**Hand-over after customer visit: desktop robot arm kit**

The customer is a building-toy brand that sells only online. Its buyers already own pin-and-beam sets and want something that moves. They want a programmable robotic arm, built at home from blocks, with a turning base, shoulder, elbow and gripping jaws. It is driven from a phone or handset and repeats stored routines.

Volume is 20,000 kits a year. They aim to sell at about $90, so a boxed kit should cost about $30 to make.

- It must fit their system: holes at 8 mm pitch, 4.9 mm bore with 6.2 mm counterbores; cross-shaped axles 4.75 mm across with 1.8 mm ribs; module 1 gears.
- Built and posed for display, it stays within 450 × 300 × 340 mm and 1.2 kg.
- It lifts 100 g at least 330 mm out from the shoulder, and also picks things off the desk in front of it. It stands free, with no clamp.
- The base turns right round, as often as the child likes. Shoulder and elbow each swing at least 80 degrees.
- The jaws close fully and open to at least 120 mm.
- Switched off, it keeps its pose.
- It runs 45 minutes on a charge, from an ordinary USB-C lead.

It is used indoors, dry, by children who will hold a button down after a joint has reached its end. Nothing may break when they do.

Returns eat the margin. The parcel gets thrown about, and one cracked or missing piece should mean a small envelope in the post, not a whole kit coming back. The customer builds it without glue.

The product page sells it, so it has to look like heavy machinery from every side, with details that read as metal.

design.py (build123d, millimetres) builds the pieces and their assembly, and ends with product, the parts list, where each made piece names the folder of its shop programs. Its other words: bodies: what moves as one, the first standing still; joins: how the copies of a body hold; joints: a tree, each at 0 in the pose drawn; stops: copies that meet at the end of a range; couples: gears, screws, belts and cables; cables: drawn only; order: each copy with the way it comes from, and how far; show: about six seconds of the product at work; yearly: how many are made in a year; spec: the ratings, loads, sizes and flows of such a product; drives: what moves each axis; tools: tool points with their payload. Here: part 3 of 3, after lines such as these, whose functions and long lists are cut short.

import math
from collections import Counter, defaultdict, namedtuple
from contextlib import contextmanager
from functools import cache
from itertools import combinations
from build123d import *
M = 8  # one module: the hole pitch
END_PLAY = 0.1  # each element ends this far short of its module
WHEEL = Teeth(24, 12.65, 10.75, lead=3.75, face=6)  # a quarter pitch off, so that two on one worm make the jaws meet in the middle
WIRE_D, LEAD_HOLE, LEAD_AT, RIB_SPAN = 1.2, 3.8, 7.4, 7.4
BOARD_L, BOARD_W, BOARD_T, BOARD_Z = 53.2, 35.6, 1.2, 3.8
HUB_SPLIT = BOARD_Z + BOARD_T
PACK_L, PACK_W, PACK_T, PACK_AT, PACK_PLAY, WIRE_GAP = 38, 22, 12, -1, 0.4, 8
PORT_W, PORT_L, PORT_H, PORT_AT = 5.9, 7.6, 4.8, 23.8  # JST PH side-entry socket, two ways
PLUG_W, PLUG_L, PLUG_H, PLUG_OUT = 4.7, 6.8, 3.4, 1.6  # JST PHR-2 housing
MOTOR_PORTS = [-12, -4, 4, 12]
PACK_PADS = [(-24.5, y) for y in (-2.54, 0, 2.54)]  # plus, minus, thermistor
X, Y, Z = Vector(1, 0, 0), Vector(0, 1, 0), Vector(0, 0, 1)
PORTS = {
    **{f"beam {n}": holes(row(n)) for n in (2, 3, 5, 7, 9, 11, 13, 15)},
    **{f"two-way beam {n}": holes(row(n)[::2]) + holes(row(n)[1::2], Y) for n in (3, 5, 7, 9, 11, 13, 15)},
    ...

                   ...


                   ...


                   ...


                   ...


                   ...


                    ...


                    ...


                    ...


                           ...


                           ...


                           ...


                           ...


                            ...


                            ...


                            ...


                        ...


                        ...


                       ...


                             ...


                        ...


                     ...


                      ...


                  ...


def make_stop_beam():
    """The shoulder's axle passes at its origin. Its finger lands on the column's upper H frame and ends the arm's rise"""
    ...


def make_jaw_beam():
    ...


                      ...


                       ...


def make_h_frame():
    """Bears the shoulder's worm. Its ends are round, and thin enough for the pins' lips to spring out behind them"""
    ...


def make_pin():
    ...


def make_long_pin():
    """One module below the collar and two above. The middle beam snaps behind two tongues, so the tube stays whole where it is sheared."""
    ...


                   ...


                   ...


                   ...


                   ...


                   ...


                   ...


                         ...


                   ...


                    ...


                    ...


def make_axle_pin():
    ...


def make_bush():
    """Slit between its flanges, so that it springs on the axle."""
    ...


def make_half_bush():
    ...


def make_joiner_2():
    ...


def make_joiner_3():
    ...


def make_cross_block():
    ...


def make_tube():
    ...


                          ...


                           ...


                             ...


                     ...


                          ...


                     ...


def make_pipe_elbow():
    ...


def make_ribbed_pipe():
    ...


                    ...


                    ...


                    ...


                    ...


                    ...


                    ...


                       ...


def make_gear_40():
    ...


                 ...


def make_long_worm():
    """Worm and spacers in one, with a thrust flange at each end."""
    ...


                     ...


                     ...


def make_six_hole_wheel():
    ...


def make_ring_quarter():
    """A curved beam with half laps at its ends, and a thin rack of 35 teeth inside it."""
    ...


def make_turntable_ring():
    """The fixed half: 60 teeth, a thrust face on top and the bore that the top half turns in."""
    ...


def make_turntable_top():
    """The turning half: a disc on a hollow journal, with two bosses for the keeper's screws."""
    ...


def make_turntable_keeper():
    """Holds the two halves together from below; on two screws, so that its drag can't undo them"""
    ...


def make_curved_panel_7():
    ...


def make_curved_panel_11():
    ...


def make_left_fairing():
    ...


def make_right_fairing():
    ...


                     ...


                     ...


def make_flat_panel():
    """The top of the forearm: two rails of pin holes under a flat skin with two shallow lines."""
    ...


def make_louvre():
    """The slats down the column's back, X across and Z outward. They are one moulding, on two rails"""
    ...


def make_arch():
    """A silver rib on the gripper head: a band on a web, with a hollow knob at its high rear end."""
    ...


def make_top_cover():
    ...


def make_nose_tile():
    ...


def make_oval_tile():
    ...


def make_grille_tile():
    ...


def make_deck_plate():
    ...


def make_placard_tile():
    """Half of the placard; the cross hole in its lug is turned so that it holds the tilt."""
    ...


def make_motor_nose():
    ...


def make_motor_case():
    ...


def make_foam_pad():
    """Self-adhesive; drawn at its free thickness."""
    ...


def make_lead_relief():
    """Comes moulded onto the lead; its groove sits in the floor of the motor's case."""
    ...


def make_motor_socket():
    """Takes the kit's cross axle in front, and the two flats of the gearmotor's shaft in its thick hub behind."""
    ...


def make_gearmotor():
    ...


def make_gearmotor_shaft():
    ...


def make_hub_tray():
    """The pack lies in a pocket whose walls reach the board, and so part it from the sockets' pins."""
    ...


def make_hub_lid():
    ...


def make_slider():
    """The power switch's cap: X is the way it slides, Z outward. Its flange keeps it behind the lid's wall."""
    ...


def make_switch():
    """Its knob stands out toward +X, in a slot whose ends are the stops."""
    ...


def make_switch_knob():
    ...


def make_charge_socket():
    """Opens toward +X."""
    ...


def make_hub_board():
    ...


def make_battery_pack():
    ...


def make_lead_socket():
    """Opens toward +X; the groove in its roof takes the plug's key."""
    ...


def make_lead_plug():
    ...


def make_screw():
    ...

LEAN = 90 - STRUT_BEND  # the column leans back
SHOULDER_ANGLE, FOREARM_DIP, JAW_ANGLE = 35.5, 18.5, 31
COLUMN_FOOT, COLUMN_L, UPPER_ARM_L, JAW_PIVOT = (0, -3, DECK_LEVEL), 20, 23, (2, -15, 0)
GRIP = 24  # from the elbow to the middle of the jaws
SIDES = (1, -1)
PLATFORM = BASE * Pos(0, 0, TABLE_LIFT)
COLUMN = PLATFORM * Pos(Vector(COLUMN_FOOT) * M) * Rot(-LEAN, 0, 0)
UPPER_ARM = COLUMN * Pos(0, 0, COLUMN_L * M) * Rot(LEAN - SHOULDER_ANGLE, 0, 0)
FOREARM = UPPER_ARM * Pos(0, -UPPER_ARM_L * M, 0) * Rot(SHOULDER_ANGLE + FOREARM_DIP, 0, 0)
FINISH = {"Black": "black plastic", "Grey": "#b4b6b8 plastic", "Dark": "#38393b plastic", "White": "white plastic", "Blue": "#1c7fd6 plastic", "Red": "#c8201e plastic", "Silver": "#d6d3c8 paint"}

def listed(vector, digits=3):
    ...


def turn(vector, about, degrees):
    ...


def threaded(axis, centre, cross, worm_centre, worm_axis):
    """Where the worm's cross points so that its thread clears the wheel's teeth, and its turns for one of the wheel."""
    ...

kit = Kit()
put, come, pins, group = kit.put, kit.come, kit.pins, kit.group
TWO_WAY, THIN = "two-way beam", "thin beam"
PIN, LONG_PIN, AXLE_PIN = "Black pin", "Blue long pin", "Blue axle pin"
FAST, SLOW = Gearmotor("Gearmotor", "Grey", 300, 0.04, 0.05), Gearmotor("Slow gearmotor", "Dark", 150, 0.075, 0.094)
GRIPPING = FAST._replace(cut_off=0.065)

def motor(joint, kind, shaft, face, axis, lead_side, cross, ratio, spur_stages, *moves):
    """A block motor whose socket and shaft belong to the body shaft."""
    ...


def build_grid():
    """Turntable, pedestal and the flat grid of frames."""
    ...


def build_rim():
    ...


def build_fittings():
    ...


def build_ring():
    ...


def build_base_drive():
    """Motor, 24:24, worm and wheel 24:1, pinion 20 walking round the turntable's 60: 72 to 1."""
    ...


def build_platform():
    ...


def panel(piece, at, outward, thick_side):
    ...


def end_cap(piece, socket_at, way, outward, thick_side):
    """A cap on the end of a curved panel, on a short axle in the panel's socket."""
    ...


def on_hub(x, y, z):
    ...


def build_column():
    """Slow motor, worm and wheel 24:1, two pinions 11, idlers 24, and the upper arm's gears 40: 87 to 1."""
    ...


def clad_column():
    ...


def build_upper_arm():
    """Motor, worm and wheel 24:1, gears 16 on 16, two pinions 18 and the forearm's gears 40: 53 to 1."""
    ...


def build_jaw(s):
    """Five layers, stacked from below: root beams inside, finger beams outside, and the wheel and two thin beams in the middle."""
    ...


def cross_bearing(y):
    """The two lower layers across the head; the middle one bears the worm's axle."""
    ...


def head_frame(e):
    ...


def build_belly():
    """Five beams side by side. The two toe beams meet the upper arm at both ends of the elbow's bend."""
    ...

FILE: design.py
def build_forearm():
    """Motor and one worm between two wheels: 24 to 1."""
    worm = Vector(0, JAW_PIVOT[1], 0)
    worm_cross, worm_ratio = threaded(Z, JAW_PIVOT, turn(X, Z, -JAW_ANGLE), worm, Y)
    motor("jaws", GRIPPING, "jaw worm", (0, -9.5, 0), -Y, Z, worm_cross, WHEEL.count, 0, Y)
    pins(PIN, [(s, -9, 0) for s in SIDES], -Y)
    for s in SIDES:
        come(-Y)
        kit.beam("Black", (s, -10, -1), (s, -10, 1), X, TWO_WAY)
    for s in SIDES:
        out = X * s
        pins(PIN, [(s, -10, z) for z in SIDES], out)
        come(out)
        for z in SIDES:
            kit.beam("Black", (2 * s, 0, z), (2 * s, -12, z), X, TWO_WAY)
        pins(PIN, [(2 * s, 0, z) for z in SIDES] + [(2 * s, y, -1) for y in (-6, -8)], out)
        put("Black gear 40", (3 * s, 0, 0), X, Y)
        for y in (-6, -8):
            put("White tube", (3 * s, y, -1), X)
    kit.body = "jaw worm"
    kit.axle("Black", (0, -8.5, 0), (0, -17.5, 0), worm_cross)
    with group("rear worm bearing", -Y * 6, body="forearm"):
        cross_bearing(-13)
    come(-Y * 5)
    put("Grey half bush", worm + Y * 1.25, Y, worm_cross)
    jaw_worm = put("Dark worm", worm, Y, worm_cross)
    put("Grey half bush", worm - Y * 1.25, Y, worm_cross)
    kit.body = "forearm"
    with group("front worm bearing", -Y):
        cross_bearing(-17)
    head_frame(-1)
    wheels = {}
    for s, body in ((1, "right jaw"), (-1, "left jaw")):
        with group("jaw", Z * 5, body=body):
            wheels[s] = build_jaw(s)
    come(Z)
    for y in (-13, -17):
        kit.beam("Grey", (-2, y, 1), (2, y, 1), Z)
    head_frame(1)
    come(-Y)
    put("Silver nose tile", (0, -17.5, 2), -Y, X)
    for s in SIDES:  # the jaws' upper root beams land on these at the end of their opening
        pins(PIN, [(2 * s, -12, 1), (2 * s, -14, 2)], X * s)
        come(X * s)
        put("Black short angle beam", (3 * s, -14, 1), X, Y)
    build_belly()
    pins("Black long pin", [(0, -11, 2)], Y)
    come(Y)
    kit.beam("Black", (-1, -10, 2), (1, -10, 2), Y)
    put("Grey flat panel", (0, -6.5, 2), Z, -Y)
    for s in SIDES:
        out = X * s
        pins(PIN, [(s, -5, 2)], out)
        pins("White pin", [(s, -9, 2)], out)
        with group("forearm side", out):
            panel("White curved panel 7", (2 * s, -7, 2), out, -Z)
            end_cap("White edge cap", (2 * s, -4, 2), Y, out, -Z)
            end_cap("White side cap", (3 * s, -10, 0), -Y, out, Z)
    kit.hinge("jaws", "forearm", JAW_PIVOT, Z, "right jaw", range=[-21.5, 34])
    kit.stops.append({"joint": "jaws", "at": 34, "between": ["Dark jaw beam-3", "Black short angle beam-3"]})
    kit.hinge("jaw worm", "forearm", worm, Y)
    kit.hinge("left jaw", "forearm", (-JAW_PIVOT[0], JAW_PIVOT[1], 0), Z, range=[-34, 21.5])
    kit.couple("jaw worm", "jaws", worm_ratio, jaw_worm, wheels[1])
    kit.couple("left jaw", "jaw worm", -1 / worm_ratio, wheels[-1], jaw_worm)


def build_robot():
    build_grid()
    build_rim()
    build_fittings()
    kit.link, kit.body = PLATFORM, "column"
    build_ring()
    build_base_drive()
    build_platform()
    with group("column", turn(Z, X, -LEAN) * 6, link=COLUMN):
        build_column()
    kit.link = COLUMN
    clad_column()
    with group("upper arm", Vector(0, 1, 4) * 1.5, link=UPPER_ARM, body="upper arm"):
        wheel_cross = build_upper_arm()
    kit.link, kit.body = UPPER_ARM, "upper arm"
    kit.axle("Grey", (-5.5, 0, 0), (5.5, 0, 0))
    for s in SIDES:
        come(X * s)
        put("White bush", (5 * s, 0, 0), X)
    with group("forearm", Vector(0, -3, 2) / 8, Vector(0, -5, -2), link=FOREARM, body="forearm"):
        build_forearm()
    for s in SIDES:
        come(X * s)
        kit.beam("Black", (3.75 * s, -19, 0), (3.75 * s, -UPPER_ARM_L, 0), X, THIN)
        put("White bush", (4.5 * s, -20, 0), X, wheel_cross, body="elbow wheel")
    kit.link, kit.body = FOREARM, "forearm"
    kit.axle("Grey", (-5, 0, 0), (5, 0, 0))
    for s in SIDES:
        come(X * s)
        put("Black half bush", (4.25 * s, 0, 0), X)
        put("Grey six-hole wheel", (4.75 * s, 0, 0), X)


build_robot()


def twin(stations):
    """The two cores of a flat lead, which lie side by side along X where it ends."""
    cores, side = ([], []), X
    for body, at, way in reversed(stations):
        side = (side - way * side.dot(way)).normalized()
        for core, s in zip(cores, SIDES):
            core.insert(0, (body, at + side * s * (WIRE_D + END_PLAY) / 2, way))
    return cores


def cables():
    """A two-core lead from each motor's terminals to its plug on the hub, with slack for each joint's range, and the pack's three wires"""
    plugs = [(on_hub(PORT_AT + PORT_L / 2 + PLUG_OUT, y, HUB_SPLIT + PORT_H / 2), -Z) for y in MOTOR_PORTS]

    def beside_motor(s):
        return [((1.22 * s, 1.8, 6.4), Z), ((1.22 * s, 1.8, 12), Z), ((1.2 * s, 1, 12.85), (0, -1, 0.3)), ((1.3 * s, -0.3, 13), -Y)]

    def past_idlers(s):
        return [((0.3 * s, 1.1, 17.1), (0.4 * s, -0.3, -1)), ((0.95 * s, 0.95, 15.9), (0, -0.2, -1)), ((0.9 * s, 0.1, 14.8), (0, -0.8, -1)), ((0.6 * s, -0.8, 13.6), (-0.15 * s, -0.3, -1))]

    leads = [
        kit.lead(PLATFORM, "column", *kit.tails["base"], ((9.4, 9.1, 7.25), (0, -1, -0.2)), ((8.5, 8.2, 6.7), (-1, -0.1, -0.3)), ((4.6, 7.2, 5.7), (-1, -0.6, -0.1)), ((1.9, 5.1, 5.45), (-1, -0.8, 0)),
                 ((1.1, 3.2, 5.45), -Y), ((1.15, 1.6, 6.9), Z))
        + kit.lead(COLUMN, "column", *beside_motor(1), plugs[0]),
        kit.lead(COLUMN, "column", *kit.tails["shoulder"], ((-0.15, 2.4, 5.5), (-2, -1.2, 0)), *beside_motor(-1), plugs[3]),
        kit.lead(UPPER_ARM, "upper arm", *kit.tails["elbow"], ((0, 3.3, 2.2), -Z), ((0, 3.3, 0.9), -Z), ((0, 2.3, 0), (0, -1, -0.2)), ((0, 0.5, -1), (0, 0.5, -1)))
        + kit.lead(COLUMN, "column", *past_idlers(1), plugs[1]),
        kit.lead(FOREARM, "forearm", *kit.tails["jaws"], ((0.1, -2.9, 0.95), (0.4, 1, 0)))
        + kit.lead(UPPER_ARM, "upper arm", ((-0.7, -23.8, -0.8), (-1, 0.9, 0.2)), ((-1, -21.5, -1), Y), ((-1, -19.5, -1), Y), ((-1, -3, -1), Y), ((-0.3, -0.8, -1), (0.15, 1, 0.1)))
        + kit.lead(COLUMN, "column", ((-0.2, 1.2, 18.6), (0, 0.8, -1)), *past_idlers(-1), plugs[2]),
    ]
    wires = [core for lead in leads for core in twin(lead)]
    wires += [kit.lead(COLUMN, "column", (on_hub(PACK_AT - PACK_L / 2, y, -1), -Z), (on_hub(x, y, BOARD_Z), -Y)) for x, y in PACK_PADS]
    return [{"d": WIRE_D, "finish": "black rubber", "through": [[body, listed(at), listed(way)] for body, at, way in wire]} for wire in wires]


def plugged_joins():
    """Pins and pegs snap into the holes that they fill; axles press into their cross holes."""
    males, females = {}, defaultdict(list)
    for element in kit.elements:
        for port in PORTS.get(element.shape, []):
            for k in range(round(2 * port.length)):
                spot = (element.place * Pos((port.at + port.axis * (k / 2 + 0.25 - port.length / 2)) * M)).position
                key = tuple(round(v + 0.013) for v in spot)
                if port.kind in ("pin", "axle", "peg"):
                    males[key] = (element.name, port.kind)
                else:
                    females[key].append((element.name, "round" if "hole" in port.kind else "cross"))
    how = {("pin", "round"): "snap", ("peg", "round"): "snap", ("axle", "cross"): "press"}
    found = {(male, female, how[kind, form]): None for key, (male, kind) in males.items() for female, form in females[key] if (kind, form) in how}
    return [list(join) for join in found]


def copies(piece, shape):
    return [element.place * shape for element in kit.elements if element.name.rpartition("-")[0] == piece]


def folder(shape):
    return shape.lower().replace(" ", "_").replace("-", "_")


if __name__ == "__main__":
    beam_2_shape = make_beam_2()
    beam_5_shape = make_beam_5()
    beam_7_shape = make_beam_7()
    two_way_beam_3_shape = make_two_way_beam_3()
    two_way_beam_7_shape = make_two_way_beam_7()
    thin_beam_2_shape = make_thin_beam_2()
    thin_beam_5_shape = make_thin_beam_5()
    strut_shape = make_strut()
    frame_5x7_shape = make_frame_5x7()
    pin_shape = make_pin()
    long_pin_shape = make_long_pin()
    axle_2_shape = make_axle_2()
    axle_3_shape = make_axle_3()
    axle_4_shape = make_axle_4()
    axle_9_shape = make_axle_9()
    axle_10_shape = make_axle_10()
    axle_11_shape = make_axle_11()
    axle_pin_shape = make_axle_pin()
    bush_shape = make_bush()
    half_bush_shape = make_half_bush()
    joiner_2_shape = make_joiner_2()
    cross_block_shape = make_cross_block()
    tube_shape = make_tube()
    end_connector_shape = make_end_connector()
    stub_eye_shape = make_stub_eye()
    pipe_elbow_shape = make_pipe_elbow()
    gear_24_shape = make_gear_24()
    worm_wheel_shape = make_worm_wheel()
    edge_cap_shape = make_edge_cap()
    grille_tile_shape = make_grille_tile()
    motor_nose_shape = make_motor_nose()
    gearmotor_shape = make_gearmotor()
    gearmotor_shaft_shape = make_gearmotor_shaft()
    assembly = Compound(children=[
        *copies("Black beam 2", beam_2_shape),  # Black beam 2
        *copies("Dark beam 2", beam_2_shape),  # Dark beam 2
        *copies("Black beam 3", make_beam_3()),  # Black beam 3
        *copies("Black beam 5", beam_5_shape),  # Black beam 5
        *copies("Grey beam 5", beam_5_shape),  # Grey beam 5
        *copies("White beam 5", beam_5_shape),  # White beam 5

        *copies("Black beam 7", beam_7_shape),  # Black beam 7
        *copies("Grey beam 7", beam_7_shape),  # Grey beam 7
        *copies("White beam 7", beam_7_shape),  # White beam 7
        *copies("Black beam 9", make_beam_9()),  # Black beam 9
        *copies("Black beam 11", make_beam_11()),  # Black beam 11
        *copies("Black beam 13", make_beam_13()),  # Black beam 13
        *copies("Black beam 15", make_beam_15()),  # Black beam 15
        *copies("Black two-way beam 3", two_way_beam_3_shape),  # Black two-way beam 3
        *copies("Grey two-way beam 3", two_way_beam_3_shape),  # Grey two-way beam 3
        *copies("Grey two-way beam 5", make_two_way_beam_5()),  # Grey two-way beam 5
        *copies("Black two-way beam 7", two_way_beam_7_shape),  # Black two-way beam 7
        *copies("Dark two-way beam 7", two_way_beam_7_shape),  # Dark two-way beam 7
        *copies("Grey two-way beam 7", two_way_beam_7_shape),  # Grey two-way beam 7
        *copies("Black two-way beam 9", make_two_way_beam_9()),  # Black two-way beam 9
        *copies("Black two-way beam 11", make_two_way_beam_11()),  # Black two-way beam 11
        *copies("Black two-way beam 13", make_two_way_beam_13()),  # Black two-way beam 13
        *copies("Black two-way beam 15", make_two_way_beam_15()),  # Black two-way beam 15
        *copies("Black thin beam 2", thin_beam_2_shape),  # Black thin beam 2
        *copies("Grey thin beam 2", thin_beam_2_shape),  # Grey thin beam 2
        *copies("Silver thin beam 2", thin_beam_2_shape),  # Silver thin beam 2
        *copies("Black thin beam 5", thin_beam_5_shape),  # Black thin beam 5
        *copies("Dark thin beam 5", thin_beam_5_shape),  # Dark thin beam 5
        *copies("Black angle beam", make_angle_beam()),  # Black angle beam
        *copies("Black short angle beam", make_short_angle_beam()),  # Black short angle beam
        *copies("Black hanger beam", make_hanger_beam()),  # Black hanger beam
        *copies("Grey toe beam", make_toe_beam()),  # Grey toe beam
        *copies("Black stop beam", make_stop_beam()),  # Black stop beam
        *copies("Black step beam", make_step_beam()),  # Black step beam
        *copies("Grey strut", strut_shape),  # Grey strut
        *copies("White strut", strut_shape),  # White strut
        *copies("Dark jaw beam", make_jaw_beam()),  # Dark jaw beam
        *copies("Black frame 5x7", frame_5x7_shape),  # Black frame 5x7
        *copies("Grey frame 5x7", frame_5x7_shape),  # Grey frame 5x7
        *copies("Black frame 7x11", make_frame_7x11()),  # Black frame 7x11
        *copies("Grey H frame", make_h_frame()),  # Grey H frame
        *copies("Black pin", pin_shape),  # Black pin
        *copies("Blue pin", pin_shape),  # Blue pin
        *copies("White pin", pin_shape),  # White pin
        *copies("Black long pin", long_pin_shape),  # Black long pin
        *copies("Blue long pin", long_pin_shape),  # Blue long pin
        *copies("Grey long pin", long_pin_shape),  # Grey long pin
        *copies("Black axle 2", axle_2_shape),  # Black axle 2
        *copies("Blue axle 2", axle_2_shape),  # Blue axle 2
        *copies("Red axle 2", axle_2_shape),  # Red axle 2
        *copies("Black axle 3", axle_3_shape),  # Black axle 3
        *copies("Grey axle 3", axle_3_shape),  # Grey axle 3
        *copies("Black axle 4", axle_4_shape),  # Black axle 4
        *copies("Blue axle 4", axle_4_shape),  # Blue axle 4
        *copies("Black axle 5", make_axle_5()),  # Black axle 5
        *copies("Black axle 6", make_axle_6()),  # Black axle 6
        *copies("Black axle 7", make_axle_7()),  # Black axle 7
        *copies("Dark stiff axle 7", make_stiff_axle_7()),  # Dark stiff axle 7
        *copies("Black axle 9", axle_9_shape),  # Black axle 9
        *copies("Grey axle 9", axle_9_shape),  # Grey axle 9
        *copies("Black axle 10", axle_10_shape),  # Black axle 10
        *copies("Grey axle 10", axle_10_shape),  # Grey axle 10
        *copies("Black axle 11", axle_11_shape),  # Black axle 11
        *copies("Blue axle 11", axle_11_shape),  # Blue axle 11
        *copies("Grey axle 11", axle_11_shape),  # Grey axle 11
        *copies("Blue axle pin", axle_pin_shape),  # Blue axle pin
        *copies("Red axle pin", axle_pin_shape),  # Red axle pin
        *copies("Black bush", bush_shape),  # Black bush
        *copies("White bush", bush_shape),  # White bush
        *copies("Black half bush", half_bush_shape),  # Black half bush
        *copies("Grey half bush", half_bush_shape),  # Grey half bush
        *copies("Dark joiner 2", joiner_2_shape),  # Dark joiner 2
        *copies("Grey joiner 2", joiner_2_shape),  # Grey joiner 2
        *copies("Black joiner 3", make_joiner_3()),  # Black joiner 3
        *copies("Black cross block", cross_block_shape),  # Black cross block
        *copies("Grey cross block", cross_block_shape),  # Grey cross block
        *copies("Black tube", tube_shape),  # Black tube
        *copies("White tube", tube_shape),  # White tube
        *copies("Black end connector", end_connector_shape),  # Black end connector
        *copies("Grey end connector", end_connector_shape),  # Grey end connector
        *copies("Grey line connector", make_line_connector()),  # Grey line connector
        *copies("Grey corner connector", make_corner_connector()),  # Grey corner connector
        *copies("Black stub eye", stub_eye_shape),  # Black stub eye
        *copies("Grey stub eye", stub_eye_shape),  # Grey stub eye
        *copies("Black long stub eye", make_long_stub_eye()),  # Black long stub eye
        *copies("Grey axle eye", make_axle_eye()),  # Grey axle eye
        *copies("Black pipe elbow", pipe_elbow_shape),  # Black pipe elbow
        *copies("Silver pipe elbow", pipe_elbow_shape),  # Silver pipe elbow
        *copies("Silver ribbed pipe", make_ribbed_pipe()),  # Silver ribbed pipe
        *copies("Black gear 11", make_gear_11()),  # Black gear 11
        *copies("Black gear 12", make_gear_12()),  # Black gear 12
        *copies("Black gear 16", make_gear_16()),  # Black gear 16
        *copies("Black gear 18", make_gear_18()),  # Black gear 18
        *copies("Black gear 20", make_gear_20()),  # Black gear 20
        *copies("Black gear 24", gear_24_shape),  # Black gear 24
        *copies("Grey gear 24", gear_24_shape),  # Grey gear 24
        *copies("Black worm wheel", worm_wheel_shape),  # Black worm wheel
        *copies("White worm wheel", worm_wheel_shape),  # White worm wheel
        *copies("Black gear 40", make_gear_40()),  # Black gear 40
        *copies("Dark worm", make_worm()),  # Dark worm
        *copies("Dark long worm", make_long_worm()),  # Dark long worm
        *copies("Silver bevel 12", make_bevel_12()),  # Silver bevel 12
        *copies("Silver bevel 20", make_bevel_20()),  # Silver bevel 20
        *copies("Grey six-hole wheel", make_six_hole_wheel()),  # Grey six-hole wheel
        *copies("Black ring quarter", make_ring_quarter()),  # Black ring quarter
        *copies("Grey turntable ring", make_turntable_ring()),  # Grey turntable ring
        *copies("Black turntable top", make_turntable_top()),  # Black turntable top
        *copies("Black turntable keeper", make_turntable_keeper()),  # Black turntable keeper
        *copies("White curved panel 7", make_curved_panel_7()),  # White curved panel 7
        *copies("White curved panel 11", make_curved_panel_11()),  # White curved panel 11
        *copies("Silver left fairing", make_left_fairing()),  # Silver left fairing
        *copies("Silver right fairing", make_right_fairing()),  # Silver right fairing
        *copies("Silver edge cap", edge_cap_shape),  # Silver edge cap
        *copies("White edge cap", edge_cap_shape),  # White edge cap
        *copies("White side cap", make_side_cap()),  # White side cap
        *copies("Grey flat panel", make_flat_panel()),  # Grey flat panel
        *copies("Grey louvre", make_louvre()),  # Grey louvre
        *copies("Silver arch", make_arch()),  # Silver arch
        *copies("White top cover", make_top_cover()),  # White top cover
        *copies("Silver nose tile", make_nose_tile()),  # Silver nose tile
        *copies("Grey oval tile", make_oval_tile()),  # Grey oval tile
        *copies("Grey grille tile", grille_tile_shape),  # Grey grille tile
        *copies("White grille tile", grille_tile_shape),  # White grille tile
        *copies("Dark deck plate", make_deck_plate()),  # Dark deck plate
        *copies("White placard tile", make_placard_tile()),  # White placard tile
        *copies("Grey motor nose", motor_nose_shape),  # Grey motor nose
        *copies("Dark motor nose", motor_nose_shape),  # Dark motor nose
        *copies("White motor case", make_motor_case()),  # White motor case
        *copies("Black foam pad", make_foam_pad()),  # Black foam pad
        *copies("Lead relief", make_lead_relief()),  # Lead relief
        *copies("Grey motor socket", make_motor_socket()),  # Grey motor socket
        *copies("Gearmotor", gearmotor_shape),  # Gearmotor
        *copies("Gearmotor shaft", gearmotor_shaft_shape),  # Gearmotor shaft
        *copies("Slow gearmotor", gearmotor_shape),  # Slow gearmotor
        *copies("Slow gearmotor shaft", gearmotor_shaft_shape),  # Slow gearmotor shaft
        *copies("Black hub tray", make_hub_tray()),  # Black hub tray
        *copies("Black hub lid", make_hub_lid()),  # Black hub lid
        *copies("Hub board", make_hub_board()),  # Hub board
        *copies("Battery pack", make_battery_pack()),  # Battery pack
        *copies("Lead socket", make_lead_socket()),  # Lead socket
        *copies("Lead plug", make_lead_plug()),  # Lead plug
        *copies("Charge socket", make_charge_socket()),  # Charge socket
        *copies("Switch", make_switch()),  # Switch
        *copies("Switch knob", make_switch_knob()),  # Switch knob
        *copies("Dark slider", make_slider()),  # Dark slider
        *copies("Screw", make_screw()),  # Screw
    ])

GEARMOTOR = "DC motor 20 mm with planetary gearbox, 7.4 V, 0.6 A, {0.rpm} rpm, {0.rated} N m"
SWITCH = "slide switch C&K JS102011SAQN, 0.3 A, with detent"
BOUGHT = {
    **{kind.name: {"bought": GEARMOTOR.format(kind), "material": "steel and acetal", "finish": "zinc steel", "grams": 24} for kind in (FAST, SLOW)},
    **{f"{kind.name} shaft": {"bought": GEARMOTOR.format(kind), "material": "steel C45", "finish": "steel", "grams": 1.4} for kind in (FAST, SLOW)},
    "Battery pack": {"bought": "lithium-ion battery, 2 pouch cells, 7.4 V, 500 mAh, with protection and balancing board and thermistor", "material": "foil pouch, lithium polymer", "finish": "#2c62b0 plastic", "grams": 24},
    "Charge socket": {"bought": "USB-C socket GCT USB4125, 5 V, 3 A", "material": "stainless steel 304", "finish": "steel", "grams": 0.6},
    "Switch": {"bought": SWITCH, "material": "PA6", "finish": "black plastic", "grams": 0.3},
    "Switch knob": {"bought": SWITCH, "material": "PA6", "finish": "black plastic", "grams": 0.02},
    "Lead socket": {"bought": "JST S2B-PH-K socket, 2 A", "material": "PA6", "finish": "white plastic", "grams": 0.2},
    "Lead plug": {"bought": "JST PHR-2 plug with crimp contacts, 2 A", "material": "PA6", "finish": "black plastic", "grams": 0.1},
    "Lead relief": {"bought": "strain relief grommet, moulded onto the motor lead", "material": "rubber", "finish": "black rubber", "grams": 0.05},
    "Screw": {"bought": "TAPPING 2.2x9.5"},
}
MATERIALS = {
    **dict.fromkeys(("pin", "long pin", "axle pin", "bush", "half bush", "worm wheel", "turntable ring", "motor socket"), "acetal (POM)"),
    "worm": "PA6", "long worm": "PA6", "stiff axle 7": "PA6-GF30", "foam pad": "foam",
}


def material(shape):
    return MATERIALS.get(shape, "acetal (POM)" if shape.startswith(("gear", "axle")) and shape[-1].isdigit() else "ABS")


def pieces():
    made = {}
    for element in kit.elements:
        name = element.name.rpartition("-")[0]
        sprayed = name.startswith("Silver")
        made[name] = BOUGHT.get(name) or {"folder": folder(name if sprayed else element.shape), "material": material(element.shape), "finish": FINISH.get(name.split()[0])}
    made["Hub board"] = {"folder": "hub_board", "material": "FR4", "finish": "green"}
    return made


def bodies():
    members = {"base": []}
    for element in kit.elements:
        members.setdefault(element.body, []).append(element.name)
    return members


product = {
    "name": "Building-block robotic arm",
    "yearly": 20000,
    "pieces": pieces(),
    "bodies": bodies(),
    "joins": plugged_joins() + kit.joins,
    # The hub knows no angles: a range is what the links allow, and the base turns on past 180 degrees without end
    "joints": kit.joints,
    "stops": kit.stops,
    "couples": kit.couples,
    "drives": kit.drives,
    "order": kit.steps[0],
    "tools": [{"on": "Grey frame 5x7-1", "at": listed((FOREARM * Pos(0, -GRIP * M, 0)).position), "payload_kg": 0.1}],
    # 7.4 V, 3 A: battery pack, two wires, hub board with fuse and a transistor that the slide switch works. The pack's third wire takes its thermistor to the charger.
    # 5 V, 0.5 A: USB-C socket, for the BQ25886, which charges the pack with 0.25 A. The USB lead and the handset are left out
    # 3.3 V, 0.1 A: regulator on the board, for the radio module and the lamp.
    # Base and elbow motors: the first DRV8833, sockets 1 and 2. Jaw and shoulder motors: the second, sockets 3 and 4. 0.6 A each.
    # Each motor has its own shunt, and the module stops that motor above 0.7 A (the jaws 0.85 A); the drivers themselves limit each to 1.1 A.
    # No brakes, encoders or stop button: the worms hold the axes, and the switch cuts the drivers' supply.
    "cables": cables(),
    "spec": {"grams": 1000, "size": [264, 401, 298], "volts": 7.4, "run_hours": 0.75},
    "show": [
        {"move": {"shoulder": 18, "elbow": 24, "jaws": 25}, "seconds": 1.8},
        {"move": {"jaws": -10}, "seconds": 0.5},
        {"move": {"base": 38, "shoulder": 3, "elbow": -26}, "seconds": 1.6},
        {"move": {"base": 76, "shoulder": 18, "elbow": 22}, "seconds": 1.6},
        {"move": {"jaws": 20}, "seconds": 0.5},
    ],
}
